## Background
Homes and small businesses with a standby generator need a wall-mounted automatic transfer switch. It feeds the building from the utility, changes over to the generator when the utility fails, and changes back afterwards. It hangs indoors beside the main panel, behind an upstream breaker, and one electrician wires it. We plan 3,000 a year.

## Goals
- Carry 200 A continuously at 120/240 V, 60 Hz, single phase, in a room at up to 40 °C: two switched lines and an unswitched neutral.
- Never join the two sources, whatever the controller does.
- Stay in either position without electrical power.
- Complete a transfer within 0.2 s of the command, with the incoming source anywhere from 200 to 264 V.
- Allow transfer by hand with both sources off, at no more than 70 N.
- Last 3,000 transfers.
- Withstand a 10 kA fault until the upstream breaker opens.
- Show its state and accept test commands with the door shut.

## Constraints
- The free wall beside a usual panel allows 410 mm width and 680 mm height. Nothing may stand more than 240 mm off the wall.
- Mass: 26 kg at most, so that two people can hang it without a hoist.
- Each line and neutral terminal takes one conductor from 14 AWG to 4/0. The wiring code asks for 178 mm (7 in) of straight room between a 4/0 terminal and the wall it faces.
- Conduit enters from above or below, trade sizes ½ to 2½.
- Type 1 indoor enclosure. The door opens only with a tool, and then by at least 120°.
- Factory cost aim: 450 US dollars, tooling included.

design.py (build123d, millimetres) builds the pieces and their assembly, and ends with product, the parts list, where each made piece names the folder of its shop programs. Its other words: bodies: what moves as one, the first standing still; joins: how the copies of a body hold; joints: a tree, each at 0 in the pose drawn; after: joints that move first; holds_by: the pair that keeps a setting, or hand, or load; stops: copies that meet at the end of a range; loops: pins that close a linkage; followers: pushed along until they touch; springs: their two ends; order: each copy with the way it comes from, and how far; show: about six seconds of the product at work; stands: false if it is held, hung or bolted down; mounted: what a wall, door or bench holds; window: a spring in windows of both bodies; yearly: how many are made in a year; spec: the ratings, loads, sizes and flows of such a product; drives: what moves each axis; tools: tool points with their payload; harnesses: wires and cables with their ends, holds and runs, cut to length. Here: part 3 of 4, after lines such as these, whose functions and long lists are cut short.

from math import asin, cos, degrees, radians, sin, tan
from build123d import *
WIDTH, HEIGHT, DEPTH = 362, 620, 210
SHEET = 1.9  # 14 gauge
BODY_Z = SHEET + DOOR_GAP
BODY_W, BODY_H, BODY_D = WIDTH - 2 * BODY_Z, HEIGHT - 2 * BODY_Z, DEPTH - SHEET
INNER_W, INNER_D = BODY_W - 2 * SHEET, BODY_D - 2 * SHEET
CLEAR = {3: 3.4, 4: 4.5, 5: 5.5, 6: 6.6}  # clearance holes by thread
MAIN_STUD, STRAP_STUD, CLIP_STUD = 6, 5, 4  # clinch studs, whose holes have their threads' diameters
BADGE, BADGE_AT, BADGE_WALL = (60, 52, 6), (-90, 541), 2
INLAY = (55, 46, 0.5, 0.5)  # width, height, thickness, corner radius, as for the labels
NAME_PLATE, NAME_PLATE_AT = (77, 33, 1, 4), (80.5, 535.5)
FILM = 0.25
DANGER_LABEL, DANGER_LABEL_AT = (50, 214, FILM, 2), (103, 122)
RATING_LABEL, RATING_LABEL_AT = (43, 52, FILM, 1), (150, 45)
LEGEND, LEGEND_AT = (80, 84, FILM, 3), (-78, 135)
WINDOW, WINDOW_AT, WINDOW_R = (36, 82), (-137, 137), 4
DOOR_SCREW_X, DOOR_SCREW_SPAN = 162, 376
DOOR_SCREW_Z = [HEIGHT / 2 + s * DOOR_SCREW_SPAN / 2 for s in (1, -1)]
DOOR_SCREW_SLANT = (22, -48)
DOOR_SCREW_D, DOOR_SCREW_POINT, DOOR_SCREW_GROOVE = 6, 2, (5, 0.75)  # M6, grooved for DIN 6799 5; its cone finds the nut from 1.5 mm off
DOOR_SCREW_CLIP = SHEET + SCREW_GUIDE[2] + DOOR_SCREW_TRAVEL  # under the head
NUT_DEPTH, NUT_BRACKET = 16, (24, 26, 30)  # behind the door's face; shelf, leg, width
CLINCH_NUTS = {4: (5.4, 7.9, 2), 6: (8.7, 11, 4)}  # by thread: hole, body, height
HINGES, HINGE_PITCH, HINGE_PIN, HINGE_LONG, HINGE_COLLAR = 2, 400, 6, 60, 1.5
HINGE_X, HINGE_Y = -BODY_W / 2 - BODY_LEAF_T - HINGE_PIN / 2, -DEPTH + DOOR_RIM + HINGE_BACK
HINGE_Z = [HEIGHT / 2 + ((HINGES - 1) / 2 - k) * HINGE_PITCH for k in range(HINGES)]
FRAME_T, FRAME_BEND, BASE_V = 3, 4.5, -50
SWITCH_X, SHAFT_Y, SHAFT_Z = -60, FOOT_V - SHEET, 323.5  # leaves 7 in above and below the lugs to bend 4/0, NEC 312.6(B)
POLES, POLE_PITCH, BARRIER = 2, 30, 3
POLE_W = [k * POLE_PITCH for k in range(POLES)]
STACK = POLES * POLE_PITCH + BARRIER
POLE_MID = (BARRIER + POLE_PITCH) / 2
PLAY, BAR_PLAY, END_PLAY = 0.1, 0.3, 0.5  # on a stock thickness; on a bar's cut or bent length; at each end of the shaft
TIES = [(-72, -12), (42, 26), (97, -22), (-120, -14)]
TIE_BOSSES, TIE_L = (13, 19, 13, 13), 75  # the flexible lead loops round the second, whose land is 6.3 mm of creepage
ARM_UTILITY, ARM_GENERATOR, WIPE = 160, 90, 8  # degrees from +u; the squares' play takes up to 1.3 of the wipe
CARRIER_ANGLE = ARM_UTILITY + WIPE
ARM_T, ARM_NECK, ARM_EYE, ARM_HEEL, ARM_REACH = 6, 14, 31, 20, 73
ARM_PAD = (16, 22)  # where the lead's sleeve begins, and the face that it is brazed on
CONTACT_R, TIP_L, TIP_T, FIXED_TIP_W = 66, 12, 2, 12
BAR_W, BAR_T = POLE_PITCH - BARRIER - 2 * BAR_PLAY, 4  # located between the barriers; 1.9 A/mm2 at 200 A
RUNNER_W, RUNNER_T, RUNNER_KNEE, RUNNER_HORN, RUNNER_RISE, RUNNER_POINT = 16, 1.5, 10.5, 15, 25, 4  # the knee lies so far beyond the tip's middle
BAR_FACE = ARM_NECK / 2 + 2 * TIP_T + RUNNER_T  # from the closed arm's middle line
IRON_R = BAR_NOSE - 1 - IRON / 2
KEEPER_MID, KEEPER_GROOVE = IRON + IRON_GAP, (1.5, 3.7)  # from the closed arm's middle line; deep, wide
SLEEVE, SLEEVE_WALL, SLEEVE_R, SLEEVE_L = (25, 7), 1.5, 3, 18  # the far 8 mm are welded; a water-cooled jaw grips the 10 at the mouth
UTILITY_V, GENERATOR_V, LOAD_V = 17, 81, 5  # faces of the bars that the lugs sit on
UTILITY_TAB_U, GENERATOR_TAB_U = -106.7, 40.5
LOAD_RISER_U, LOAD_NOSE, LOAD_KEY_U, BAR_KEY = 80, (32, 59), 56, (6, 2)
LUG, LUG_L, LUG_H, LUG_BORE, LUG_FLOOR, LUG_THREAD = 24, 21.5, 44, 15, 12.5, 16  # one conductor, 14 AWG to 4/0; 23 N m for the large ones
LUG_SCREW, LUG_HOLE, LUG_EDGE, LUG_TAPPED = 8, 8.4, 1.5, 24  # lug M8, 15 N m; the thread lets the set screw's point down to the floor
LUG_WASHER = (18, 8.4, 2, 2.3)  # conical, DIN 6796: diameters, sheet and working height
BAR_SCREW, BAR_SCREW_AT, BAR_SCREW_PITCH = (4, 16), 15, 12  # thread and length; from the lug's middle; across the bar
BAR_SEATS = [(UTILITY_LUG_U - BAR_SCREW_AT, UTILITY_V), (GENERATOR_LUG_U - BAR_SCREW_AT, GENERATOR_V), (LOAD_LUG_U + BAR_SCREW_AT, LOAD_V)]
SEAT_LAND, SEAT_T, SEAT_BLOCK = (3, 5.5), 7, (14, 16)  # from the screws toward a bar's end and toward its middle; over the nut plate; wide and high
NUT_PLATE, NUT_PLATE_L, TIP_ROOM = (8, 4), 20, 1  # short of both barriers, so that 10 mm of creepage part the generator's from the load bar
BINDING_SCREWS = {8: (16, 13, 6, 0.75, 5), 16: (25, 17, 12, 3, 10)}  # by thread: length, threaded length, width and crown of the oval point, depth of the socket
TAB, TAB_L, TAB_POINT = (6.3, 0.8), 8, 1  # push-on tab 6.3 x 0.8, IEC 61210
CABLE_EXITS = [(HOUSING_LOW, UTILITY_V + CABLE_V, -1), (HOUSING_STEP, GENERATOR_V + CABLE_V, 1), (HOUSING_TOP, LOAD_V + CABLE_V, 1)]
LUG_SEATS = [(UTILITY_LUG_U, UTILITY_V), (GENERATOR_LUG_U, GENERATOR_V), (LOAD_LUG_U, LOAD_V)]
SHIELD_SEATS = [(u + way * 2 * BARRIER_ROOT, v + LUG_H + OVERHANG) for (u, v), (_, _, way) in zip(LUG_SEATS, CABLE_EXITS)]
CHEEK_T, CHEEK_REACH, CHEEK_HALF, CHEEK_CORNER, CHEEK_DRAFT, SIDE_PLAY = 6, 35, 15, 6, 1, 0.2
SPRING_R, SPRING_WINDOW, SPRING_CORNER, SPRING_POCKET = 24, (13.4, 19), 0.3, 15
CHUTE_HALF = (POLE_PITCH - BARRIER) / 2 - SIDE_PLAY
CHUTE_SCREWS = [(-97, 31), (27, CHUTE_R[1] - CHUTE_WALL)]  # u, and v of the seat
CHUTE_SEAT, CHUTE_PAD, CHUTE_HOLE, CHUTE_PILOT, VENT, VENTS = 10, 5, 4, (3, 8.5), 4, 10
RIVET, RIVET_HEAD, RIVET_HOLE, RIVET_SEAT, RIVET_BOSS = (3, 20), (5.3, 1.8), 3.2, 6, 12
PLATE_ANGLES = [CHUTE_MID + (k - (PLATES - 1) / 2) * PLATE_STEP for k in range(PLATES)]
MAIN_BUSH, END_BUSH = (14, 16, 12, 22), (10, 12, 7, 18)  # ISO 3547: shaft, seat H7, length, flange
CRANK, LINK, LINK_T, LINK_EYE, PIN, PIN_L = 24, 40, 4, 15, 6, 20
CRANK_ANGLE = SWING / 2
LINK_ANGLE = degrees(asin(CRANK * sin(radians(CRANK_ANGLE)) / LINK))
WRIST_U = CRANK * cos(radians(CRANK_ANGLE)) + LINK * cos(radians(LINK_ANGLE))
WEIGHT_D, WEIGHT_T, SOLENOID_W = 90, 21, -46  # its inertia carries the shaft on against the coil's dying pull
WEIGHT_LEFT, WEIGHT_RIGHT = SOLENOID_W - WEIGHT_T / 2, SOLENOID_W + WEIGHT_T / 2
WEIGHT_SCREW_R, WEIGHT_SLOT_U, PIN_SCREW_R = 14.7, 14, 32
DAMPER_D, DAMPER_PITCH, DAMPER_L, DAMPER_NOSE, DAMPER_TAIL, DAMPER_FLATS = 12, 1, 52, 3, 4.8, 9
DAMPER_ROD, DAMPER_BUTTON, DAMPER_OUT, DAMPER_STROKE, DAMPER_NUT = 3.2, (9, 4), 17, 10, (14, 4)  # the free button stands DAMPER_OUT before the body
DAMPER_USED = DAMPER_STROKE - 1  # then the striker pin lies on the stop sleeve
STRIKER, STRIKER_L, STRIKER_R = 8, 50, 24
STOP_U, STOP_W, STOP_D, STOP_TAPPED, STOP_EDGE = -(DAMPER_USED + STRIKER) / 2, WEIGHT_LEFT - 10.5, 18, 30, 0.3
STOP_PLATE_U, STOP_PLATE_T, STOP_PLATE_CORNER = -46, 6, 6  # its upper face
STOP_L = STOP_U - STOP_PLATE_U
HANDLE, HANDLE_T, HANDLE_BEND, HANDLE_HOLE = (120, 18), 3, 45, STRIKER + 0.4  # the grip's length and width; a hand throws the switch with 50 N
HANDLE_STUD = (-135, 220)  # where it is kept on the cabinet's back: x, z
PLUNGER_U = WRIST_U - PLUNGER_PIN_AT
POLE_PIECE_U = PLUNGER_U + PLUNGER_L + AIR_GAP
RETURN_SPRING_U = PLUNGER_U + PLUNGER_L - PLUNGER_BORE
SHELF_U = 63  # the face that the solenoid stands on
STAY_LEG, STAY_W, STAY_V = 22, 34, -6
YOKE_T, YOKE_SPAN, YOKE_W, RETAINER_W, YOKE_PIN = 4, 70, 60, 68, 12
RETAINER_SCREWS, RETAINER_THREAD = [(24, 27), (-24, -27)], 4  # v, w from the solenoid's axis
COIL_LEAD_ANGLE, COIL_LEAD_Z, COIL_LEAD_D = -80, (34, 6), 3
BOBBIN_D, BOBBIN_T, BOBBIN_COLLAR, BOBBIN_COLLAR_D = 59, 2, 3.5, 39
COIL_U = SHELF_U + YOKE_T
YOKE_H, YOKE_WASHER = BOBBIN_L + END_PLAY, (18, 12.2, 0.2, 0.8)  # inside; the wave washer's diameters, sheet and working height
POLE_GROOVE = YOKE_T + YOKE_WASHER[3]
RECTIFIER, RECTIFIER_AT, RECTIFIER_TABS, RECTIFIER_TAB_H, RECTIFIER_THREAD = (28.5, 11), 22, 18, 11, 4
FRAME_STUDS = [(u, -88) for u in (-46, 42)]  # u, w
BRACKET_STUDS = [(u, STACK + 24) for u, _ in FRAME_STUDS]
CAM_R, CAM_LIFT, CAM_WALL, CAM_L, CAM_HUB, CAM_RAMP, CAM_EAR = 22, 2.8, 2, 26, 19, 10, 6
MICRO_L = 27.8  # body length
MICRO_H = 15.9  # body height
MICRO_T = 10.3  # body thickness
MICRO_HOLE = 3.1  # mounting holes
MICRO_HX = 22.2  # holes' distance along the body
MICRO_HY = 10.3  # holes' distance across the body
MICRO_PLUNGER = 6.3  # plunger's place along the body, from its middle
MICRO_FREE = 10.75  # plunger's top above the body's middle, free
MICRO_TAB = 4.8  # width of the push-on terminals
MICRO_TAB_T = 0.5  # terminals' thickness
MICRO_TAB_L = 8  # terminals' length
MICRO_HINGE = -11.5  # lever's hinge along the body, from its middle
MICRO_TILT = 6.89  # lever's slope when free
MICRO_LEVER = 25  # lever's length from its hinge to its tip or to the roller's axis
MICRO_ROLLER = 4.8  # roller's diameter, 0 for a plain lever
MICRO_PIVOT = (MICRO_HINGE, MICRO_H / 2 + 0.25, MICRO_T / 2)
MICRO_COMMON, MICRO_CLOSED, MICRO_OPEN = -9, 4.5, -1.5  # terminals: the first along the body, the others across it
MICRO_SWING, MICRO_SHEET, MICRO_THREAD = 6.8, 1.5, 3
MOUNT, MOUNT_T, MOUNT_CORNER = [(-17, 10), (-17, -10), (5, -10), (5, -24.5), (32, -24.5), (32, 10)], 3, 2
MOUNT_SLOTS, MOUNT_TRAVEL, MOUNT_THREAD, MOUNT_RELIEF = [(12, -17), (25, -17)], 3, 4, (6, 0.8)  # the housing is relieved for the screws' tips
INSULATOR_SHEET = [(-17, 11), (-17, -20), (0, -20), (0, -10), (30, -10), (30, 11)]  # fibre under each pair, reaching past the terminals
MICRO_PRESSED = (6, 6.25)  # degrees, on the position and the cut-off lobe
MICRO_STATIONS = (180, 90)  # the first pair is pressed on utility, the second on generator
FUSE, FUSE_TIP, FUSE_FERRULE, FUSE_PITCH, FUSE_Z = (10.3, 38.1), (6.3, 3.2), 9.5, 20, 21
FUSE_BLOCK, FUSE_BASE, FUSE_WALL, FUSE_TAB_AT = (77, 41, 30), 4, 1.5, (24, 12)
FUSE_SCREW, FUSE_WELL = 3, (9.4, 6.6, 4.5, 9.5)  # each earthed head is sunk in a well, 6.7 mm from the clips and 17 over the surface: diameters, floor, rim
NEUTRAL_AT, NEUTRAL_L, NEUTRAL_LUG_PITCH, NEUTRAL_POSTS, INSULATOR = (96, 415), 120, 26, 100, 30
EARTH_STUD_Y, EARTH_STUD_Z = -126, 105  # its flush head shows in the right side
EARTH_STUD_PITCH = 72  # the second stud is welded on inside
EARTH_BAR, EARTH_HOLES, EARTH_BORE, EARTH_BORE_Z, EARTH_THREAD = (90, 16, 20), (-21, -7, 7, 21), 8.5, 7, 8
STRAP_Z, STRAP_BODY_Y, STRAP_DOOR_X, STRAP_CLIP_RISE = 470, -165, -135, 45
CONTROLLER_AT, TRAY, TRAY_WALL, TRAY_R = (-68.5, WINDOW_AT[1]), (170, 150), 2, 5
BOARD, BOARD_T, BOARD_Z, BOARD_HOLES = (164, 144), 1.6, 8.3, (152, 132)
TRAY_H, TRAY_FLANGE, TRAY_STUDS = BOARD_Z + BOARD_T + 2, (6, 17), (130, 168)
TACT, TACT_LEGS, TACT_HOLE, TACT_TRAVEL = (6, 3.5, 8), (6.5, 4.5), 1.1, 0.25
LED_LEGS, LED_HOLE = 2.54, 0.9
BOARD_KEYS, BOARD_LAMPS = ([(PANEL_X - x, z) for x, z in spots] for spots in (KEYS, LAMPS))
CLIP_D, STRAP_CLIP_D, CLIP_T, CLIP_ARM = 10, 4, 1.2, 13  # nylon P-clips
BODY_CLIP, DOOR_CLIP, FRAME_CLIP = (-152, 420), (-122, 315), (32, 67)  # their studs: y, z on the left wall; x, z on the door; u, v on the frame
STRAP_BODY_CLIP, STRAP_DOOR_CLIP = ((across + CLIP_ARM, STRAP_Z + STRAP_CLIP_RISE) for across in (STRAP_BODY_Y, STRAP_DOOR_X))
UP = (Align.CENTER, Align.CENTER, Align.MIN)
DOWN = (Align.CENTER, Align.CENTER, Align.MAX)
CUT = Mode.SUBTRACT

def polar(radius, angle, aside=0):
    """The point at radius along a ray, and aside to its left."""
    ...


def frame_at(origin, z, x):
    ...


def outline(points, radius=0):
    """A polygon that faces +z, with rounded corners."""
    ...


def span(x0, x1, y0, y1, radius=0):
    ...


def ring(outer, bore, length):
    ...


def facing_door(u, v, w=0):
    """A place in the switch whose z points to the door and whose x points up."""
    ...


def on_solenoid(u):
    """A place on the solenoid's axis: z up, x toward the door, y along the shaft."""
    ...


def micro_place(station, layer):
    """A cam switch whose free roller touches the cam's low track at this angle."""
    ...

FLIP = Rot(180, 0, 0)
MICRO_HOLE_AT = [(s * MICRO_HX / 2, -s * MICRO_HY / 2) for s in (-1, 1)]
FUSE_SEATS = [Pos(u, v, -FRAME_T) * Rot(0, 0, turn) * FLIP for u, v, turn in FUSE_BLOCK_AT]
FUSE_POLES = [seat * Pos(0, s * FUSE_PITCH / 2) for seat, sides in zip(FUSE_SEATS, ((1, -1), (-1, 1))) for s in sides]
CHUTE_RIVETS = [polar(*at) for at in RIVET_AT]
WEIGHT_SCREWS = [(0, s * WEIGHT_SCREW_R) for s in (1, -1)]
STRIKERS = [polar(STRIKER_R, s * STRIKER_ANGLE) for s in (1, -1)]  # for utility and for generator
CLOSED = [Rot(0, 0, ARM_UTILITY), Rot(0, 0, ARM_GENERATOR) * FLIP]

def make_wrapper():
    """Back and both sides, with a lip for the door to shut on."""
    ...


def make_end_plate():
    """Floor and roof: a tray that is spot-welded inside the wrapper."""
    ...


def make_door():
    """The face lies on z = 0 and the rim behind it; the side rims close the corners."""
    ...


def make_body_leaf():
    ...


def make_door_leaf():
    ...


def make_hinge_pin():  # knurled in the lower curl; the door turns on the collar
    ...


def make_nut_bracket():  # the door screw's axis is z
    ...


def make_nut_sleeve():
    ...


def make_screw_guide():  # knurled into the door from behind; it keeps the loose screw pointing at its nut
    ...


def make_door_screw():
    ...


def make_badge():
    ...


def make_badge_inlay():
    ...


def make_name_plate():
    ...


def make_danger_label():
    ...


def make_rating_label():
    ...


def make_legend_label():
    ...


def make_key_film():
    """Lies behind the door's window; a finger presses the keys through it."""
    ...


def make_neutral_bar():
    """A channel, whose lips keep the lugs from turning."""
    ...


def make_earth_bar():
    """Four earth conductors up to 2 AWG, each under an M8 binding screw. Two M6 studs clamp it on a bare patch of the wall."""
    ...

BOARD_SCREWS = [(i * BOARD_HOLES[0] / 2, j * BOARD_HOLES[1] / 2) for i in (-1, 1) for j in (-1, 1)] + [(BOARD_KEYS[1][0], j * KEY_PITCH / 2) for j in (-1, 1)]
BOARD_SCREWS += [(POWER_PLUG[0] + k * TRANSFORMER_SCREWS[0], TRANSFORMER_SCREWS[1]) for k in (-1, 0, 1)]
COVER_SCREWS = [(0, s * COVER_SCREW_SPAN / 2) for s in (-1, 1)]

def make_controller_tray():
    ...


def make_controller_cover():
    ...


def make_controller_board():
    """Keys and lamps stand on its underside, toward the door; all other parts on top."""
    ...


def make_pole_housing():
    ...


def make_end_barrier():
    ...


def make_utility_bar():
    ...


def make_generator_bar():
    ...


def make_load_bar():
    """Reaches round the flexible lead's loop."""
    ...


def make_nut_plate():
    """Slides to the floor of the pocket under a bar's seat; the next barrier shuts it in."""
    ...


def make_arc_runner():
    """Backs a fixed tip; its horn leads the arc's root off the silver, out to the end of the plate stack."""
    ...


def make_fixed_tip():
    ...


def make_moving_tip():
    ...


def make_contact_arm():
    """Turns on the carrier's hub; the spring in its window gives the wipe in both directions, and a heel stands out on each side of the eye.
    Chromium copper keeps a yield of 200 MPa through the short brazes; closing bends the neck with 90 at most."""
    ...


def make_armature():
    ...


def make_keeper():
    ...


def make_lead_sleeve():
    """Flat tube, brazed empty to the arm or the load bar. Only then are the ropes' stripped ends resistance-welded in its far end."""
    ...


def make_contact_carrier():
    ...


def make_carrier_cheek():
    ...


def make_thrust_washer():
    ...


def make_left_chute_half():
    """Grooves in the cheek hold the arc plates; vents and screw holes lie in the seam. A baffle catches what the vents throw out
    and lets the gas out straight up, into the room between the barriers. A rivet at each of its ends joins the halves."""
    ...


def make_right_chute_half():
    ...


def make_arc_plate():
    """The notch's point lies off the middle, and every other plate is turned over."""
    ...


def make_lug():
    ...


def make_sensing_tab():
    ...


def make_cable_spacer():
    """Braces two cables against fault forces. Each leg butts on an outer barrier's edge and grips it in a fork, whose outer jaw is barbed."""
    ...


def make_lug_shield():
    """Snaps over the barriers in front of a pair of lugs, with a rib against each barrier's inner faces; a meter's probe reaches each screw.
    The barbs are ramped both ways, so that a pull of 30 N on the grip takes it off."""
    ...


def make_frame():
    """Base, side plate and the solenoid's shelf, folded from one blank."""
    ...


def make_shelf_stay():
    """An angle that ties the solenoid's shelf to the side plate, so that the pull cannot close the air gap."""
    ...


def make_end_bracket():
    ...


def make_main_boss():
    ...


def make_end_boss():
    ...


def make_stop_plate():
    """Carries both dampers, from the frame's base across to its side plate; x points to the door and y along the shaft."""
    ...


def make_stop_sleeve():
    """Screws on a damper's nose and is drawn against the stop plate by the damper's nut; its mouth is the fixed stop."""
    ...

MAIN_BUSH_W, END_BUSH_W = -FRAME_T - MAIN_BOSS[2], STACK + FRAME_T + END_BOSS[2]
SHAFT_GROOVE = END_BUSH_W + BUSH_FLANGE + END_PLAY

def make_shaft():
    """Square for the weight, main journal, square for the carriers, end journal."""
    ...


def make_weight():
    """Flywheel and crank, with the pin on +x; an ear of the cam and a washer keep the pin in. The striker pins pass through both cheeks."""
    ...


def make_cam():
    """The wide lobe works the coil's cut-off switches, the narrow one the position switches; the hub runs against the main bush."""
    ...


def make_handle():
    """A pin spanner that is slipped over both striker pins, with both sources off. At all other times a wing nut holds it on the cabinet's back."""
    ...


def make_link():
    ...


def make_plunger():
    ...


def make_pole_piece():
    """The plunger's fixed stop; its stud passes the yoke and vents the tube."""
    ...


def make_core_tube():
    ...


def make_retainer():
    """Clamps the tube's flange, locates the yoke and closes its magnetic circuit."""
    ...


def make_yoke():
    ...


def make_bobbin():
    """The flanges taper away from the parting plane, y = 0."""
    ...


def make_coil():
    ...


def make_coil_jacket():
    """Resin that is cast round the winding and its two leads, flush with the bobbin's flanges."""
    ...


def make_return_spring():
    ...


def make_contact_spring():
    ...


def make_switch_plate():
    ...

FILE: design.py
def make_switch_insulator():
    with BuildPart() as sheet:
        with BuildSketch():
            add(outline(INSULATOR_SHEET, MOUNT_CORNER))
            with Locations(*MICRO_HOLE_AT):
                Circle(CLEAR[3] / 2, mode=CUT)
        extrude(amount=MICRO_SHEET)
    return sheet.part


# ================================================================ bought parts
def hexagon(flats, high):
    with BuildPart() as head:
        with BuildSketch():
            RegularPolygon(flats / 2, 6, major_radius=False)
        extrude(amount=high)
    return head.part


def shank(d, length, point=0):
    with BuildPart() as rod:
        Cylinder(d / 2, length, align=DOWN)
        chamfer(rod.edges().group_by(Axis.Z)[0], point or 0.1 * d)
    return rod.part


def pan_screw(d, length, point=0):
    head, high = {2.9: (5.5, 2.4), 3: (5.6, 2.4), 3.5: (6.6, 2.9), 4: (8, 3.1), 5: (9.5, 3.7)}[d]
    with BuildPart() as screw:
        Cylinder(head / 2, high, align=UP)
        fillet(screw.edges().group_by(Axis.Z)[-1], high / 2)
        add(shank(d, length, point))
        with Locations((0, 0, high)):
            for turn in (0, 90):
                Box(0.55 * head, 0.2 * d, 0.6 * high, rotation=(0, 0, turn), align=DOWN, mode=CUT)
    return screw.part


def hex_screw(d, length):
    with BuildPart() as screw:
        add(hexagon(*{6: (10, 4), 8: (13, 5.3)}[d]))
        add(shank(d, length, 0.6))
    return screw.part


def make_lug_washer():
    outer, bore, thick, high = LUG_WASHER
    rim, hole = outer / 2, bore / 2
    with BuildPart() as washer:
        revolve(Plane.XZ * outline([(hole, high - thick), (rim - thick, 0), (rim, 0), (rim, thick), (hole + thick, high), (hole, high)]), Axis.Z)
    return washer.part


def dome(d, high):
    """A spherical cap on z = 0."""
    with BuildPart() as cap:
        with BuildSketch(Plane.XZ):
            with BuildLine():
                Polyline((0, high), (0, 0), (d / 2, 0))
                RadiusArc((0, high), (d / 2, 0), (d * d / 4 + high * high) / (2 * high))
            make_face()
        revolve(axis=Axis.Z)
    return cap.part


def make_rivet():
    d, grip = RIVET
    with BuildPart() as rivet:
        Cylinder(d / 2, grip, align=DOWN)
        add([place * dome(*RIVET_HEAD) for place in (Location(), Pos(0, 0, -grip) * FLIP)])
    return rivet.part


def cap_screw(d, length):
    head, key = {4: (7, 3), 5: (8.5, 4)}[d]
    with BuildPart() as screw:
        Cylinder(head / 2, d, align=UP)
        add(shank(d, length))
        with Locations((0, 0, 0.45 * d)):
            add(hexagon(key, d), mode=CUT)
    return screw.part


def set_screw(d):
    length, threaded, point, crown, socket = BINDING_SCREWS[d]
    lead = (d - point) / 2
    with BuildPart() as screw:
        add(shank(d, threaded + lead, lead))
        Cylinder(point / 2, length - crown, align=DOWN)
        add(Pos(0, 0, crown - length) * FLIP * dome(point, crown))
        with Locations((0, 0, -socket)):
            add(hexagon(d / 2, length), mode=CUT)
    return screw.part


FLANGE_NUTS = {4: (7, 4.6, 10, 0.8), 5: (8, 5, 11.8, 1), 6: (10, 6, 14.2, 1.1)}  # DIN 6923: flats, height, flange, its edge


def flange_nut(d):
    flats, high, flange, edge = FLANGE_NUTS[d]
    with BuildPart() as nut:
        add(hexagon(flats, high))
        Cylinder(flange / 2, edge, align=UP)
        with Locations((0, 0, edge)):
            Cone(flange / 2, flats / 2 - 0.2, 0.22 * (flange - flats), align=UP)
        Cylinder(d / 2, high, align=UP, mode=CUT)
    return nut.part


def clinch_nut(d):
    hole, body, high = CLINCH_NUTS[d]
    with BuildPart() as nut:
        Cylinder(body / 2, high, align=UP)
        Cylinder(hole / 2, 0.9, align=DOWN)
        Cylinder(d / 2, 2 * high, mode=CUT)
    return nut.part


def stud(d, length, flange=0):
    with BuildPart() as piece:
        Cylinder(d / 2, length, align=UP)
        chamfer(piece.edges().group_by(Axis.Z)[-1], 0.1 * d)
        if flange:
            Cylinder(flange / 2, 1, align=UP)
            chamfer(piece.edges().filter_by(GeomType.CIRCLE).group_by(SortBy.RADIUS)[-1].sort_by(Axis.Z)[-1], 0.25)
    return piece.part


def e_clip(groove, outer, thick):
    with BuildPart() as clip:
        add(ring(outer, groove, thick))
        extrude(outline([(0, -0.4 * groove), (outer, -0.55 * groove), (outer, 0.55 * groove), (0, 0.4 * groove)]), thick, mode=CUT)
    return clip.part


def make_yoke_washer():
    outer, bore, thick, high = YOKE_WASHER
    rims = [Edge.make_spline([(*polar(d / 2, angle), (high - thick) / 2 * (1 - cos(radians(3 * angle)))) for angle in range(0, 360, 10)], periodic=True) for d in (bore, outer)]
    with BuildPart() as washer:
        extrude(Face.make_surface_from_curves(*rims), thick, dir=(0, 0, 1))
    return washer.part


def dowel_pin(d, length):
    with BuildPart() as pin:
        Cylinder(d / 2, length, align=UP)
        chamfer(pin.edges().filter_by(GeomType.CIRCLE), 0.6)
    return pin.part


def make_damper_body():
    with BuildPart() as body:
        Cylinder(DAMPER_D / 2 - DAMPER_PITCH, DAMPER_L, align=DOWN)
        with Locations((0, 0, -DAMPER_L)), GridLocations(0, DAMPER_FLATS + DAMPER_D, 1, 2):
            Box(DAMPER_D, DAMPER_D, DAMPER_TAIL, align=UP, mode=CUT)
        with Locations((0, 0, -DAMPER_NOSE)):
            Cylinder(DAMPER_D / 2, DAMPER_L - DAMPER_NOSE - DAMPER_TAIL, align=DOWN)
        Cylinder(DAMPER_ROD / 2 + PLAY, DAMPER_STROKE + 2 * DAMPER_ROD + 2, align=DOWN, mode=CUT)
    return body.part


def make_damper_rod():
    d, high = DAMPER_BUTTON
    with BuildPart() as rod:
        with Locations((0, 0, DAMPER_OUT)):
            Cylinder(DAMPER_ROD / 2, DAMPER_OUT + 2 * DAMPER_ROD, align=DOWN)
            Cylinder(d / 2, high, align=DOWN)
        chamfer(rod.edges().group_by(Axis.Z)[-1], 0.3 * high)
    return rod.part


def make_damper_nut():
    with BuildPart() as nut:
        add(hexagon(*DAMPER_NUT))
        Cylinder(DAMPER_D / 2, DAMPER_NUT[1], align=UP, mode=CUT)
    return nut.part


def make_wing_nut():
    with BuildPart() as nut:
        Cone(6, 4.8, 7.8, align=UP)
        extrude(Plane.XZ * outline([(4, 2.8), (5.5, 2.8), (11.8, 7.8), (15, 13.8), (10.2, 15.6), (4, 7.8)]), 1.2, both=True)
        mirror(about=Plane.YZ)
        Cylinder(MAIN_STUD / 2, 7.8, align=UP, mode=CUT)
    return nut.part


def flanged_bush(bore, seat, length, flange):
    with BuildPart() as bush:
        Cylinder(seat / 2, length - 1, align=DOWN)
        Cylinder(flange / 2, 1, align=UP)
        Cylinder(bore / 2, 3 * length, mode=CUT)
    return bush.part


def make_insulator():
    with BuildPart() as post:
        Cylinder(0.4 * INSULATOR, INSULATOR, align=UP)
        with BuildSketch(Plane.XY.offset(0.3 * INSULATOR)):
            RegularPolygon(INSULATOR / 2, 8)
        extrude(amount=0.4 * INSULATOR)
        with Locations((0, 0, 0), (0, 0, INSULATOR)):
            Cylinder(3, 0.7 * INSULATOR, mode=CUT)
    return post.part


def make_rectifier():
    side, high = RECTIFIER
    with BuildPart() as bridge:
        with BuildSketch():
            RectangleRounded(side, side, 2)
            Circle(2.6, mode=CUT)
        extrude(amount=high)
        with Locations((0, 0, high)), GridLocations(RECTIFIER_TABS, RECTIFIER_TABS, 2, 2):
            Box(*TAB, RECTIFIER_TAB_H, align=UP)
    return bridge.part


def make_fuse_block():
    """Two walled channels along x, each with a sunk screw hole, two spring clips with end stops, and two push-on tabs."""
    (long, wide, high), (d, fuse), (tab, tab_z) = FUSE_BLOCK, FUSE, FUSE_TAB_AT
    near, far = fuse / 2 - FUSE_FERRULE, fuse / 2 + TAB[1]
    collar, well, floor, rim = FUSE_WELL
    with BuildPart() as block:
        with BuildSketch():
            RectangleRounded(long, wide, 1)
        extrude(amount=high)
        with GridLocations(0, FUSE_PITCH, 1, 2):
            with Locations((0, 0, FUSE_BASE)):
                Box(long, wide - FUSE_PITCH - 2 * FUSE_WALL, high, align=UP, mode=CUT)
            Cylinder(collar / 2, rim, align=UP)
            Cylinder(CLEAR[FUSE_SCREW] / 2, floor, align=UP, mode=CUT)
            with Locations((0, 0, floor)):
                Cylinder(well / 2, rim, align=UP, mode=CUT)
            with GridLocations(near + tab, 0, 2, 1):
                Box(tab - near, d + 2, tab_z + 2, align=UP)
            with GridLocations(near + far, 0, 2, 1):
                Box(far - near, d + 1, FUSE_Z + d / 3, align=UP)
            with Locations((0, 0, tab_z)), GridLocations(2 * tab + TAB_L, 0, 2, 1):
                Box(TAB_L, *TAB)
            with Locations((0, 0, FUSE_Z)):
                Cylinder(d / 2, fuse, rotation=(0, 90, 0), mode=CUT)
    return block.part


def make_fuse():
    (d, long), (tip, tip_long) = FUSE, FUSE_TIP
    end, r, body = long / 2, d / 2, long / 2 - FUSE_FERRULE
    with BuildPart() as fuse:
        revolve(outline([(-end, 0), (-end, r), (-body, r), (-body, r - 0.4), (body, r - 0.4), (body, r), (end - tip_long, r), (end - tip_long, tip / 2),
                         (end, tip / 2), (end, 0)]), Axis.X)
    return fuse.part


def make_fuse_cover():
    """Clips on the fuse's body, keeps fingers off the clips and tabs, and pulls the fuse."""
    (long, wide, high), r = FUSE_BLOCK, FUSE[0] / 2 - 0.4
    with BuildPart() as cover:
        with Locations((0, 0, high - FUSE_Z)):
            Box(long - 2 * FUSE_WALL, wide - FUSE_PITCH - 2 * FUSE_WALL - 2 * SIDE_PLAY, FUSE_WALL, align=DOWN)
            Box(FUSE[1] - 2 * FUSE_FERRULE - 2 * SIDE_PLAY, 2 * r + 2, high - FUSE_Z + 2, align=DOWN)
            Box(FUSE_PITCH, FUSE_WALL, 6, align=UP)
        Cylinder(r, long, rotation=(0, 90, 0), mode=CUT)
    return cover.part


def make_microswitch_body():
    mid = MICRO_T / 2
    with BuildPart() as body:
        with Locations((0, 0, mid)):
            Box(MICRO_L, MICRO_H, MICRO_T)
        fillet(body.edges().filter_by(Axis.Z), 1)
        with Locations(*[(MICRO_HINGE, MICRO_H / 2 + 0.2, z) for z in (1.2, MICRO_T - 1.2)]):
            Box(3, 2, 2.4)  # ears that hold the lever's pin
        with Locations((MICRO_HINGE, MICRO_H / 2 + 0.25, mid)):
            Cylinder(0.8, MICRO_T - 2, mode=Mode.SUBTRACT)
        with Locations(*[(s * MICRO_HX / 2, -s * MICRO_HY / 2, mid) for s in (-1, 1)]):
            Cylinder(MICRO_HOLE / 2, MICRO_T, mode=Mode.SUBTRACT)
        with Locations((0, 0, MICRO_T)):
            Box(14, 8, 0.5, mode=Mode.SUBTRACT)  # the sunk field for the ratings
        with Locations(Location((MICRO_PLUNGER, MICRO_H / 2, mid), (90, 0, 0))):
            Cylinder(2, 12, mode=Mode.SUBTRACT)
        with Locations((MICRO_COMMON, -MICRO_H / 2 - MICRO_TAB_L / 2 + 0.5, mid)):
            Box(MICRO_TAB_T, MICRO_TAB_L + 1, MICRO_TAB)  # common
        with Locations(*[(MICRO_L / 2 + MICRO_TAB_L / 2 - 0.5, y, mid) for y in (MICRO_CLOSED, MICRO_OPEN)]):
            Box(MICRO_TAB_L + 1, MICRO_TAB_T, MICRO_TAB)  # normally closed, normally open
        with Locations(Location((MICRO_COMMON, -MICRO_H / 2 - MICRO_TAB_L + 3, mid), (0, 90, 0))):
            Cylinder(0.8, 3, mode=Mode.SUBTRACT)
        with Locations(Location((MICRO_L / 2 + MICRO_TAB_L - 3, 1.5, mid), (90, 0, 0))):
            Cylinder(0.8, 9, mode=Mode.SUBTRACT)
    return body.part


def make_microswitch_lever():
    hinge, mid = MICRO_H / 2 + 0.25, MICRO_T / 2
    with BuildPart() as lever:
        with Locations((MICRO_HINGE, hinge, mid)):
            Cylinder(0.7, MICRO_T - 2.2)  # the pin that it swings on
        with Locations(Location((MICRO_HINGE, hinge, mid), (0, 0, MICRO_TILT))):
            with Locations((MICRO_LEVER / 2, 0.65, 0)):
                Box(MICRO_LEVER, 0.5, 4.4)
            if MICRO_ROLLER:
                with Locations(*[(MICRO_LEVER, 0.4 + MICRO_ROLLER / 4 + 0.5, z) for z in (-1.95, 1.95)]):
                    Box(3, MICRO_ROLLER / 2 + 1, 0.5)  # cheeks
                with Locations((MICRO_LEVER, 1.2 + MICRO_ROLLER / 2, 0)):
                    Cylinder(MICRO_ROLLER / 2, 3.2)  # the roller, which turns on its rivet
                    Cylinder(0.8, 5)
        with Locations(Location((MICRO_PLUNGER, MICRO_FREE + 0.1, mid), (90, 0, 0))):
            Cylinder(1.5, 4, align=(Align.CENTER, Align.CENTER, Align.MIN))  # the plunger, which goes down with the lever
    return lever.part


def make_key_body():
    side, high, _ = TACT
    with BuildPart() as body:
        Box(side, side, high, align=UP)
        with Locations((0, 0, high)):
            Cylinder(1.85, 2.6, mode=CUT)
        with Locations((0, 0, 1.3)):
            with GridLocations(*TACT_LEGS, 2, 2):
                Box(0.3, 0.7, 4.8, align=DOWN)
            with GridLocations(0, TACT_LEGS[1], 1, 2):
                Box(TACT_LEGS[0], 0.7, 0.3, align=DOWN)
    return body.part


def make_key_button():
    with BuildPart() as button:
        with Locations((0, 0, TACT[2])):
            Cylinder(1.75, TACT[2] - TACT[1] + 0.8, align=DOWN)
    return button.part


def make_lamp():
    with BuildPart() as lamp:
        Cylinder(2.5, 8.6, align=UP)
        fillet(lamp.edges().group_by(Axis.Z)[-1], 2.4)
        Cylinder(2.9, 1, align=UP)
        with GridLocations(LED_LEGS, 0, 2, 1):
            Box(0.5, 0.5, 4, align=DOWN)
    return lamp.part


def cable_clip(d):
    """The bundle runs along y above x = 0; the screw is at +x."""
    r = d / 2 + CLIP_T
    with BuildPart() as clip:
        with BuildSketch(Plane.XZ):
            add(span(0, CLIP_ARM + 5, 0, 2 * CLIP_T))
            with Locations((0, r)):
                Circle(r)
                Circle(d / 2, mode=CUT)
        extrude(amount=5, both=True)
        with Locations((CLIP_ARM, 0)):
            Cylinder(2.2, 10, mode=CUT)
    return clip.part


# ================================================================ places
FRONT = frame_at((0, -DEPTH, 0), (0, -1, 0), (1, 0, 0))  # the door's face
BEHIND_DOOR = FRONT * Pos(0, 0, -SHEET)
BACK = frame_at((0, 0, 0), (0, -1, 0), (1, 0, 0))  # the wall
LEFT_WALL = frame_at((-INNER_W / 2, 0, 0), (1, 0, 0), (0, 1, 0))
EARTH = frame_at((INNER_W / 2, EARTH_STUD_Y + EARTH_STUD_PITCH / 2, EARTH_STUD_Z), (-1, 0, 0), (0, 1, 0))
EARTH_STUDS = [EARTH * Pos(s * EARTH_STUD_PITCH / 2, 0) for s in (-1, 1)]
NEUTRAL = BACK * Pos(*NEUTRAL_AT)
POSTS = [NEUTRAL * Pos(s * NEUTRAL_POSTS / 2, 0) for s in (-1, 1)]
NEUTRAL_TOP = SHEET + INSULATOR + BAR_T
DOOR_SCREWS = [FRONT * Pos(DOOR_SCREW_X, z) for z in DOOR_SCREW_Z]
CONTROLLER = frame_at((CONTROLLER_AT[0], SHEET - DEPTH, CONTROLLER_AT[1]), (0, 1, 0), (-1, 0, 0))
TRAY_FEET = [CONTROLLER * Pos(i * TRAY_STUDS[0] / 2, j * TRAY_STUDS[1] / 2) for i in (-1, 1) for j in (-1, 1)]
STRAP_STUDS = [BEHIND_DOOR * Pos(STRAP_DOOR_X, STRAP_Z) * FLIP, LEFT_WALL * Pos(STRAP_BODY_Y, STRAP_Z)]
DOOR_CLIP_STUDS = [BEHIND_DOOR * Pos(*clip) * FLIP for clip in (DOOR_CLIP, STRAP_DOOR_CLIP)]
BODY_CLIP_STUDS = [LEFT_WALL * Pos(*clip) for clip in (BODY_CLIP, STRAP_BODY_CLIP)]
STRAP_SEATS = [STRAP_STUDS[0] * Pos(0, 0, 1), STRAP_STUDS[1]]
RING_T = 0.8  # of the strap's ring terminals

SWITCH = frame_at((SWITCH_X, SHAFT_Y, SHAFT_Z), (1, 0, 0), (0, 0, 1))
FRAME_CLIP_SEAT = SWITCH * Pos(*FRAME_CLIP, -FRAME_T) * Rot(0, 0, -90) * FLIP
CLIPS = [place * Pos(-CLIP_ARM, 0) for place in (DOOR_CLIP_STUDS[0], BODY_CLIP_STUDS[0], FRAME_CLIP_SEAT)]
STRAP_CLIPS = [place * Pos(-CLIP_ARM, 0) for place in (DOOR_CLIP_STUDS[1], BODY_CLIP_STUDS[1])]
SWITCH_FEET = [SWITCH * facing_door(u, BASE_V, w) for u, w in FRAME_STUDS + BRACKET_STUDS]
MIDS = [SWITCH * Pos(0, 0, w + POLE_MID) for w in POLE_W]
ARMS = [mid * Rot(0, 0, ARM_UTILITY) for mid in MIDS]

FIXED_CONTACTS = [mid * closed * facing_door(CONTACT_R, BAR_FACE) * FLIP for closed in CLOSED for mid in MIDS]
ARM_SLEEVES = [arm * facing_door(ARM_PAD[0], ARM_PAD[1] + SLEEVE[1] / 2) for arm in ARMS]
BAR_SLEEVES = [mid * facing_door(LOAD_NOSE[0], LOAD_NOSE[1] - BAR_T - SLEEVE[1] / 2) for mid in MIDS]
CARRIERS = [mid * Rot(0, 0, CARRIER_ANGLE) for mid in MIDS]
LUGS = [mid * facing_door(u, v) for u, v in LUG_SEATS for mid in MIDS]
LUGS += [NEUTRAL * Pos(k * NEUTRAL_LUG_PITCH, 0, NEUTRAL_TOP) * Rot(0, 0, 90) for k in (-1, 0, 1)]
TABS = [mid * facing_door(u, v) * Rot(0, 0, 90) for u, v in ((UTILITY_TAB_U, UTILITY_V), (GENERATOR_TAB_U, GENERATOR_V)) for mid in MIDS]
BAR_CLAMPS = [mid * facing_door(u, v) for mid in MIDS for u, v in BAR_SEATS]
WEIGHT = SWITCH * Pos(0, 0, SOLENOID_W) * Rot(0, 0, CRANK_ANGLE)
STOP_PLATE = SWITCH * frame_at((STOP_PLATE_U, 0, 0), (1, 0, 0), (0, 1, 0))
STOPS = [STOP_PLATE * Pos(s * STRIKER_R, STOP_W) for s in (1, -1)]
DAMPERS = [stop * Pos(0, 0, STOP_L + DAMPER_USED - DAMPER_OUT) for stop in STOPS]
DAMPERS_PRESSED = (DAMPER_USED, 0)
SHAFT_END = SWITCH * Pos(0, 0, WEIGHT_LEFT) * FLIP
HANDLE_AT = BACK * Pos(*HANDLE_STUD, SHEET) * Rot(0, 0, -90)
CRANK_PIN = SWITCH * Pos(*polar(CRANK, CRANK_ANGLE), SOLENOID_W)
WRIST_PIN = SWITCH * Pos(WRIST_U, 0, SOLENOID_W)
SOLENOID = SWITCH * on_solenoid(COIL_U)
COIL = SOLENOID * Pos(0, 0, BOBBIN_T) * Rot(0, 0, COIL_LEAD_ANGLE)
BRIDGE = SWITCH * facing_door(COIL_U + RECTIFIER_AT, YOKE_SPAN / 2, SOLENOID_W)
MICROS = [SWITCH * micro_place(station, layer) for station in MICRO_STATIONS for layer in (0, 1)]
FUSES = [SWITCH * pole for pole in FUSE_POLES]
LEVERS_PRESSED = [*MICRO_PRESSED, 0, 0]
LEVERS = [place * Pos(*MICRO_PIVOT) * Rot(0, 0, -pressed) for place, pressed in zip(MICROS, LEVERS_PRESSED)]
KEY_PLACES, LAMP_PLACES = ([CONTROLLER * Pos(x, y, BOARD_Z) * FLIP for x, y in spots] for spots in (BOARD_KEYS, BOARD_LAMPS))
SPRING_WASHERS = {3: (5.6, 3.1, 1), 4: (7.6, 4.1, 0.9), 6: (11.8, 6.1, 1.6)}  # pressed flat and without the split
SHAFT_WASHER, PIN_WASHER, M4_WASHER, MICRO_WASHER = (18, 6.4, 1.6), (16, 4.3, 1.2), (9, 4.3, 0.8), (7, 3.2, 0.5)  # the last is a wave washer, pressed flat
# Faces that the washers lie on
MICRO_SEATS = [place * Pos(*hole, MICRO_T) for place in MICROS[1::2] for hole in MICRO_HOLE_AT]
MOUNT_SEATS = [place * Pos(*slot, M4_WASHER[2] - MICRO_SHEET) for place in MICROS[::2] for slot in MOUNT_SLOTS]
LUG_SCREW_SEATS = [lug * Pos(0, 0, -BAR_T) * FLIP for lug in LUGS]
M6_SEATS = [post * Pos(0, 0, NEUTRAL_TOP) for post in POSTS] + [SHAFT_END * Pos(0, 0, SHAFT_WASHER[2])]
BAR_SCREW_SEATS = [clamp * Pos(0, s * BAR_SCREW_PITCH / 2) for clamp in BAR_CLAMPS for s in (-1, 1)]
PIN_SCREW_SEAT = WEIGHT * Pos(PIN_SCREW_R, 0, -WEIGHT_T / 2 - PIN_WASHER[2]) * FLIP
TAB_SEATS = [tab * Pos(0, 0, TAB[1]) for tab in TABS]
RETAINER_SEATS = [SOLENOID * Pos(*spot) for spot in RETAINER_SCREWS]
CAM_SEATS = [WEIGHT * Pos(*spot, WEIGHT_T / 2 + CAM_WALL + M4_WASHER[2]) for spot in WEIGHT_SCREWS]
BRIDGE_SEAT = BRIDGE * Pos(0, 0, RECTIFIER[1])


def copies(piece, places, lift=0):
    return [place * Pos(0, 0, lift) * piece for place in places]


if __name__ == "__main__":
    assembly = Compound(children=[
        Pos(0, 0, BODY_Z) * make_wrapper(),  # Wrapper-1
        *copies(make_end_plate(), [Pos(0, -BODY_D / 2, BODY_Z), Pos(0, -BODY_D / 2, BODY_Z + BODY_H) * Rot(0, 180, 0)]),  # End plate
        *copies(make_body_leaf(), [Pos(HINGE_X, HINGE_Y, z - HINGE_LONG) for z in HINGE_Z]),  # Body leaf
        *copies(make_hinge_pin(), [Pos(HINGE_X, HINGE_Y, z) for z in HINGE_Z]),  # Hinge pin
        *copies(make_door_leaf(), [Pos(HINGE_X, HINGE_Y, z + HINGE_COLLAR + HINGE_LONG) * FLIP for z in HINGE_Z]),  # Door leaf
        *copies(make_nut_bracket(), DOOR_SCREWS, -NUT_DEPTH),  # Nut bracket
        *copies(make_nut_sleeve(), DOOR_SCREWS, -NUT_DEPTH),  # Nut sleeve
        *copies(clinch_nut(DOOR_SCREW_D), [place * FLIP for place in DOOR_SCREWS], NUT_DEPTH + SHEET),  # Clinch nut
        *copies(stud(MAIN_STUD, 16), SWITCH_FEET, -FRAME_T - SHEET),  # Frame stud
        *copies(stud(MAIN_STUD, 10), POSTS),  # Insulator stud
        HANDLE_AT * Pos(0, 0, -SHEET) * stud(MAIN_STUD, 16),  # Handle stud-1
        EARTH_STUDS[0] * Pos(0, 0, -SHEET) * stud(MAIN_STUD, 30),  # Earth stud-1
        EARTH_STUDS[1] * stud(MAIN_STUD, 30, 7.5),  # Earth weld stud-1
        FRONT * make_door(),  # Door-1
        *copies(make_screw_guide(), DOOR_SCREWS, -SHEET),  # Screw guide
        *copies(make_door_screw(), [place * Rot(0, 0, slant) for place, slant in zip(DOOR_SCREWS, DOOR_SCREW_SLANT)]),  # Door screw
        *copies(e_clip(5, 11, 0.7), DOOR_SCREWS, -DOOR_SCREW_CLIP - 0.7),  # Door screw clip
        FRONT * Pos(*BADGE_AT) * make_badge(),  # Badge-1
        FRONT * Pos(*BADGE_AT, BADGE[2] - INLAY[2]) * make_badge_inlay(),  # Badge inlay-1
        FRONT * Pos(*NAME_PLATE_AT) * make_name_plate(),  # Name plate-1
        FRONT * Pos(*DANGER_LABEL_AT) * make_danger_label(),  # Danger label-1
        FRONT * Pos(*RATING_LABEL_AT) * make_rating_label(),  # Rating label-1
        FRONT * Pos(*LEGEND_AT) * make_legend_label(),  # Legend label-1
        BEHIND_DOOR * Pos(*WINDOW_AT, -FILM) * make_key_film(),  # Key film-1
        *copies(stud(4, 10, 5.5), TRAY_FEET + DOOR_CLIP_STUDS),  # Weld stud
        *copies(stud(CLIP_STUD, 12), BODY_CLIP_STUDS, -SHEET),  # Clip stud
        *copies(stud(CLIP_STUD, 12), [FRAME_CLIP_SEAT], -FRAME_T),  # Clip stud
        STRAP_STUDS[0] * stud(5, 12, 6.5),  # Bonding stud-1
        STRAP_STUDS[1] * Pos(0, 0, -SHEET) * stud(STRAP_STUD, 12),  # Strap stud-1
        *copies(flange_nut(5), STRAP_SEATS, RING_T),  # Bonding nut
        *copies(cable_clip(CLIP_D), CLIPS),  # Cable clip
        *copies(cable_clip(STRAP_CLIP_D), STRAP_CLIPS),  # Strap clip
        *copies(flange_nut(4), TRAY_FEET, TRAY_WALL),  # Nut M4
        *copies(flange_nut(4), DOOR_CLIP_STUDS + BODY_CLIP_STUDS + [FRAME_CLIP_SEAT], 2 * CLIP_T),  # Nut M4

        CONTROLLER * make_controller_tray(),  # Controller tray-1
        CONTROLLER * Pos(0, 0, BOARD_Z) * make_controller_board(),  # Controller board-1
        CONTROLLER * Pos(0, 0, TRAY_H) * make_controller_cover(),  # Controller cover-1
        *copies(pan_screw(2.9, 8, 1), [CONTROLLER * Pos(*spot) for spot in BOARD_SCREWS], BOARD_Z + BOARD_T),  # Board screw
        *copies(pan_screw(2.9, 9.5, 1), [CONTROLLER * Pos(*spot) for spot in COVER_SCREWS], TRAY_H + TRAY_WALL),  # Cover screw
        *copies(make_key_body(), KEY_PLACES),  # Key switch
        *copies(make_key_button(), KEY_PLACES),  # Key button
        *copies(make_lamp(), LAMP_PLACES[:2]),  # Green lamp
        *copies(make_lamp(), LAMP_PLACES[2:]),  # Red lamp

        *copies(make_insulator(), POSTS, SHEET),  # Neutral insulator
        NEUTRAL * Pos(0, 0, SHEET + INSULATOR) * make_neutral_bar(),  # Neutral bar-1
        EARTH * make_earth_bar(),  # Earth bar-1
        *copies(set_screw(EARTH_THREAD), [EARTH * Pos(x, 0) for x in EARTH_HOLES], EARTH_BAR[2] + 1),  # Earth set screw

        SWITCH * make_frame(),  # Frame-1
        SWITCH * Pos(SHELF_U - FRAME_T, STAY_V, -FRAME_T) * make_shelf_stay(),  # Shelf stay-1
        STOP_PLATE * make_stop_plate(),  # Stop plate-1
        *copies(make_stop_sleeve(), STOPS),  # Stop sleeve
        *copies(make_damper_body(), DAMPERS),  # Damper body
        *copies(make_damper_rod(), [place * Pos(0, 0, -pressed) for place, pressed in zip(DAMPERS, DAMPERS_PRESSED)]),  # Damper rod
        *copies(make_damper_nut(), [stop * Rot(0, 0, 90) * FLIP for stop in STOPS], STOP_PLATE_T),  # Damper nut
        SWITCH * Pos(0, 0, STACK) * make_end_bracket(),  # End bracket-1
        SWITCH * Pos(0, 0, -FRAME_T) * FLIP * make_main_boss(),  # Main boss-1
        SWITCH * Pos(0, 0, STACK + FRAME_T) * make_end_boss(),  # End boss-1
        SWITCH * Pos(0, 0, MAIN_BUSH_W) * FLIP * flanged_bush(*MAIN_BUSH),  # Main bush-1
        SWITCH * Pos(0, 0, END_BUSH_W) * flanged_bush(*END_BUSH),  # End bush-1
        *copies(flange_nut(6), SWITCH_FEET + [place * Pos(0, 0, EARTH_BAR[2]) for place in EARTH_STUDS]),  # Nut M6
        *copies(make_pole_housing(), MIDS, -POLE_MID),  # Pole housing
        SWITCH * Pos(0, 0, STACK - BARRIER) * make_end_barrier(),  # End barrier-1
        *copies(cap_screw(5, TIE_L), [SWITCH * Pos(*tie) * FLIP for tie in TIES], FRAME_T),  # Tie screw
        *copies(flange_nut(5), [SWITCH * Pos(*tie) for tie in TIES], STACK + FRAME_T),  # Tie nut
        *copies(make_utility_bar(), MIDS),  # Utility bar
        *copies(make_generator_bar(), MIDS),  # Generator bar
        *copies(make_load_bar(), MIDS),  # Load bar
        *copies(make_nut_plate(), BAR_CLAMPS, -BAR_T - SEAT_T - NUT_PLATE[1] / 2),  # Nut plate
        *copies(cap_screw(*BAR_SCREW), BAR_SCREW_SEATS, SPRING_WASHERS[4][2]),  # Bar screw
        *copies(make_arc_runner(), FIXED_CONTACTS),  # Arc runner
        *copies(make_fixed_tip(), FIXED_CONTACTS, RUNNER_T),  # Fixed tip
        *copies(make_contact_arm(), ARMS),  # Contact arm
        *copies(make_moving_tip(), [arm * facing_door(CONTACT_R, 0) * turn for turn in (Location(), FLIP) for arm in ARMS], ARM_NECK / 2),  # Moving tip
        *copies(make_armature(), [arm * Pos(IRON_R, 0) * turn for turn in (Location(), FLIP) for arm in ARMS], ARM_T / 2),  # Armature
        *copies(make_keeper(), [mid * closed * Pos(IRON_R, KEEPER_MID) for closed in CLOSED for mid in MIDS]),  # Keeper
        *copies(make_lead_sleeve(), ARM_SLEEVES + BAR_SLEEVES),  # Lead sleeve
        *copies(make_contact_carrier(), [place * FLIP for place in CARRIERS]),  # Contact carrier
        *copies(make_carrier_cheek(), CARRIERS),  # Carrier cheek
        *copies(make_thrust_washer(), [SWITCH, SWITCH * Pos(0, 0, STACK) * FLIP]),  # Thrust washer
        *copies(make_contact_spring(), [arm * facing_door(SPRING_R, SPRING_WINDOW[1] / 2) * FLIP for arm in ARMS]),  # Contact spring
        *copies(make_left_chute_half(), MIDS, -CHUTE_HALF),  # Left chute half
        *copies(make_right_chute_half(), MIDS, CHUTE_HALF),  # Right chute half
        *copies(make_arc_plate(), [mid * Rot(0, 0, angle) * Rot(90 + 180 * k, 0, 0) for mid in MIDS for k, angle in enumerate(PLATE_ANGLES)]),  # Arc plate
        *copies(make_rivet(), [mid * Pos(*spot) for mid in MIDS for spot in CHUTE_RIVETS], RIVET[1] / 2),  # Chute rivet
        *copies(pan_screw(3.5, 13, 1.2), [mid * facing_door(u, v) for mid in MIDS for u, v in CHUTE_SCREWS], CHUTE_PAD - 0.08),  # Chute screw
        *copies(make_lug(), LUGS),  # Lug
        *copies(set_screw(LUG_THREAD), LUGS, LUG_H),  # Lug set screw
        *copies(make_lug_washer(), LUG_SCREW_SEATS),  # Lug washer
        *copies(hex_screw(LUG_SCREW, 18), LUG_SCREW_SEATS, LUG_WASHER[3]),  # Lug screw
        *copies(ring(*SPRING_WASHERS[6]), M6_SEATS),  # Spring washer M6
        *copies(hex_screw(6, 14), M6_SEATS, SPRING_WASHERS[6][2]),  # Screw M6
        *copies(make_sensing_tab(), TABS),  # Sensing tab
        *copies(ring(*SPRING_WASHERS[4]), TAB_SEATS + RETAINER_SEATS + CAM_SEATS + [BRIDGE_SEAT] + MOUNT_SEATS + [PIN_SCREW_SEAT] + BAR_SCREW_SEATS),  # Spring washer M4
        *copies(pan_screw(4, 6), TAB_SEATS, SPRING_WASHERS[4][2]),  # Tab screw
        *copies(make_lug_shield(), [SWITCH * Pos(u, v, STACK / 2) * Rot(0, 90, 0) for u, v in SHIELD_SEATS]),  # Lug shield
        *copies(make_cable_spacer(), [SWITCH * frame_at((u, v, STACK / 2), (0, -way, 0), (way, 0, 0)) for u, v, way in CABLE_EXITS]),  # Cable spacer

        SWITCH * Rot(0, 0, CARRIER_ANGLE) * make_shaft(),  # Shaft-1
        SWITCH * Pos(0, 0, SHAFT_GROOVE) * e_clip(8, 16, 1),  # Shaft clip-1
        WEIGHT * make_weight(),  # Weight-1
        WEIGHT * Pos(0, 0, WEIGHT_T / 2) * make_cam(),  # Cam-1
        *copies(ring(*M4_WASHER), CAM_SEATS + MOUNT_SEATS, -M4_WASHER[2]),  # Washer M4
        *copies(pan_screw(4, 10), CAM_SEATS, SPRING_WASHERS[4][2]),  # Screw M4
        HANDLE_AT * make_handle(),  # Handle-1
        HANDLE_AT * Pos(0, 0, HANDLE_T) * make_wing_nut(),  # Wing nut-1
        SHAFT_END * ring(*SHAFT_WASHER),  # Shaft washer-1
        *copies(dowel_pin(STRIKER, STRIKER_L), [WEIGHT * Pos(*spot) for spot in STRIKERS], WEIGHT_T / 2 - END_PLAY - STRIKER_L),  # Striker pin
        PIN_SCREW_SEAT * Pos(0, 0, -PIN_WASHER[2]) * ring(*PIN_WASHER),  # Pin washer-1
        PIN_SCREW_SEAT * Pos(0, 0, SPRING_WASHERS[4][2]) * pan_screw(4, 8),  # Pin screw-1
        CRANK_PIN * Rot(0, 0, -LINK_ANGLE) * make_link(),  # Link-1
        *copies(dowel_pin(PIN, PIN_L), [CRANK_PIN, WRIST_PIN], -PIN_L / 2),  # Link pin
        SWITCH * on_solenoid(PLUNGER_U) * make_plunger(),  # Plunger-1
        SWITCH * on_solenoid(RETURN_SPRING_U) * make_return_spring(),  # Return spring-1
        SWITCH * on_solenoid(SHELF_U) * make_core_tube(),  # Core tube-1
        SWITCH * on_solenoid(POLE_PIECE_U) * make_pole_piece(),  # Pole piece-1
        SWITCH * on_solenoid(SHELF_U) * make_retainer(),  # Retainer-1
        *copies(clinch_nut(RETAINER_THREAD), [seat * FLIP for seat in RETAINER_SEATS], YOKE_T + FRAME_T),  # Shelf nut
        *copies(pan_screw(RETAINER_THREAD, 10), RETAINER_SEATS, SPRING_WASHERS[4][2]),  # Screw M4
        SOLENOID * make_bobbin(),  # Bobbin-1
        COIL * make_coil(),  # Coil-1
        COIL * make_coil_jacket(),  # Coil jacket-1
        SOLENOID * make_yoke(),  # Yoke-1
        SOLENOID * Pos(0, 0, YOKE_H + YOKE_T) * make_yoke_washer(),  # Yoke washer-1
        SOLENOID * Pos(0, 0, YOKE_H + POLE_GROOVE) * e_clip(9, 18.5, 1.1),  # Yoke clip-1
        BRIDGE * make_rectifier(),  # Rectifier-1
        BRIDGE_SEAT * Pos(0, 0, SPRING_WASHERS[4][2]) * pan_screw(RECTIFIER_THREAD, 16),  # Rectifier screw-1
        *copies(make_switch_plate(), MICROS[::2], -MICRO_SHEET - MOUNT_T),  # Switch plate
        *copies(pan_screw(MOUNT_THREAD, 8), MOUNT_SEATS, SPRING_WASHERS[4][2]),  # Plate screw
        *copies(make_switch_insulator(), MICROS[::2], -MICRO_SHEET),  # Switch insulator
        *copies(make_microswitch_body(), MICROS),  # Microswitch body
        *copies(make_microswitch_lever(), [place * Pos(*MICRO_PIVOT).inverse() for place in LEVERS]),  # Microswitch lever
        *copies(ring(*MICRO_WASHER), MICRO_SEATS),  # Microswitch washer
        *copies(pan_screw(3, 25), MICRO_SEATS, MICRO_WASHER[2]),  # Microswitch screw
        *copies(make_fuse_block(), [SWITCH * seat for seat in FUSE_SEATS]),  # Fuse block
        *copies(ring(*SPRING_WASHERS[3]), FUSES, FUSE_WELL[2]),  # Spring washer M3
        *copies(pan_screw(FUSE_SCREW, 8), FUSES, FUSE_WELL[2] + SPRING_WASHERS[3][2]),  # Block screw
        *copies(make_fuse(), FUSES, FUSE_Z),  # Fuse
        *copies(make_fuse_cover(), FUSES, FUSE_Z),  # Fuse cover
    ])


# ================================================================ product
RIGHT, LEFT, REAR, FORE, ABOVE, BELOW = [1, 0, 0], [-1, 0, 0], [0, 1, 0], [0, -1, 0], [0, 0, 1], [0, 0, -1]
GREY = "#d3d5d1 paint"  # RAL 7035 powder
BOTH = (1, 2)


def spot(place, x=0, y=0, z=0):
    return [round(v, 3) for v in (place * Pos(x, y, z)).position]


def way(place, x=0, y=0, z=0):
    return [round(v, 5) for v in (place * Pos(x, y, z)).position - place.position]


def named(piece, first, last=None):
    """The first so many copies, or those from first to last."""
    return [f"{piece}-{k}" for k in (range(first, last + 1) if last else range(1, first + 1))]
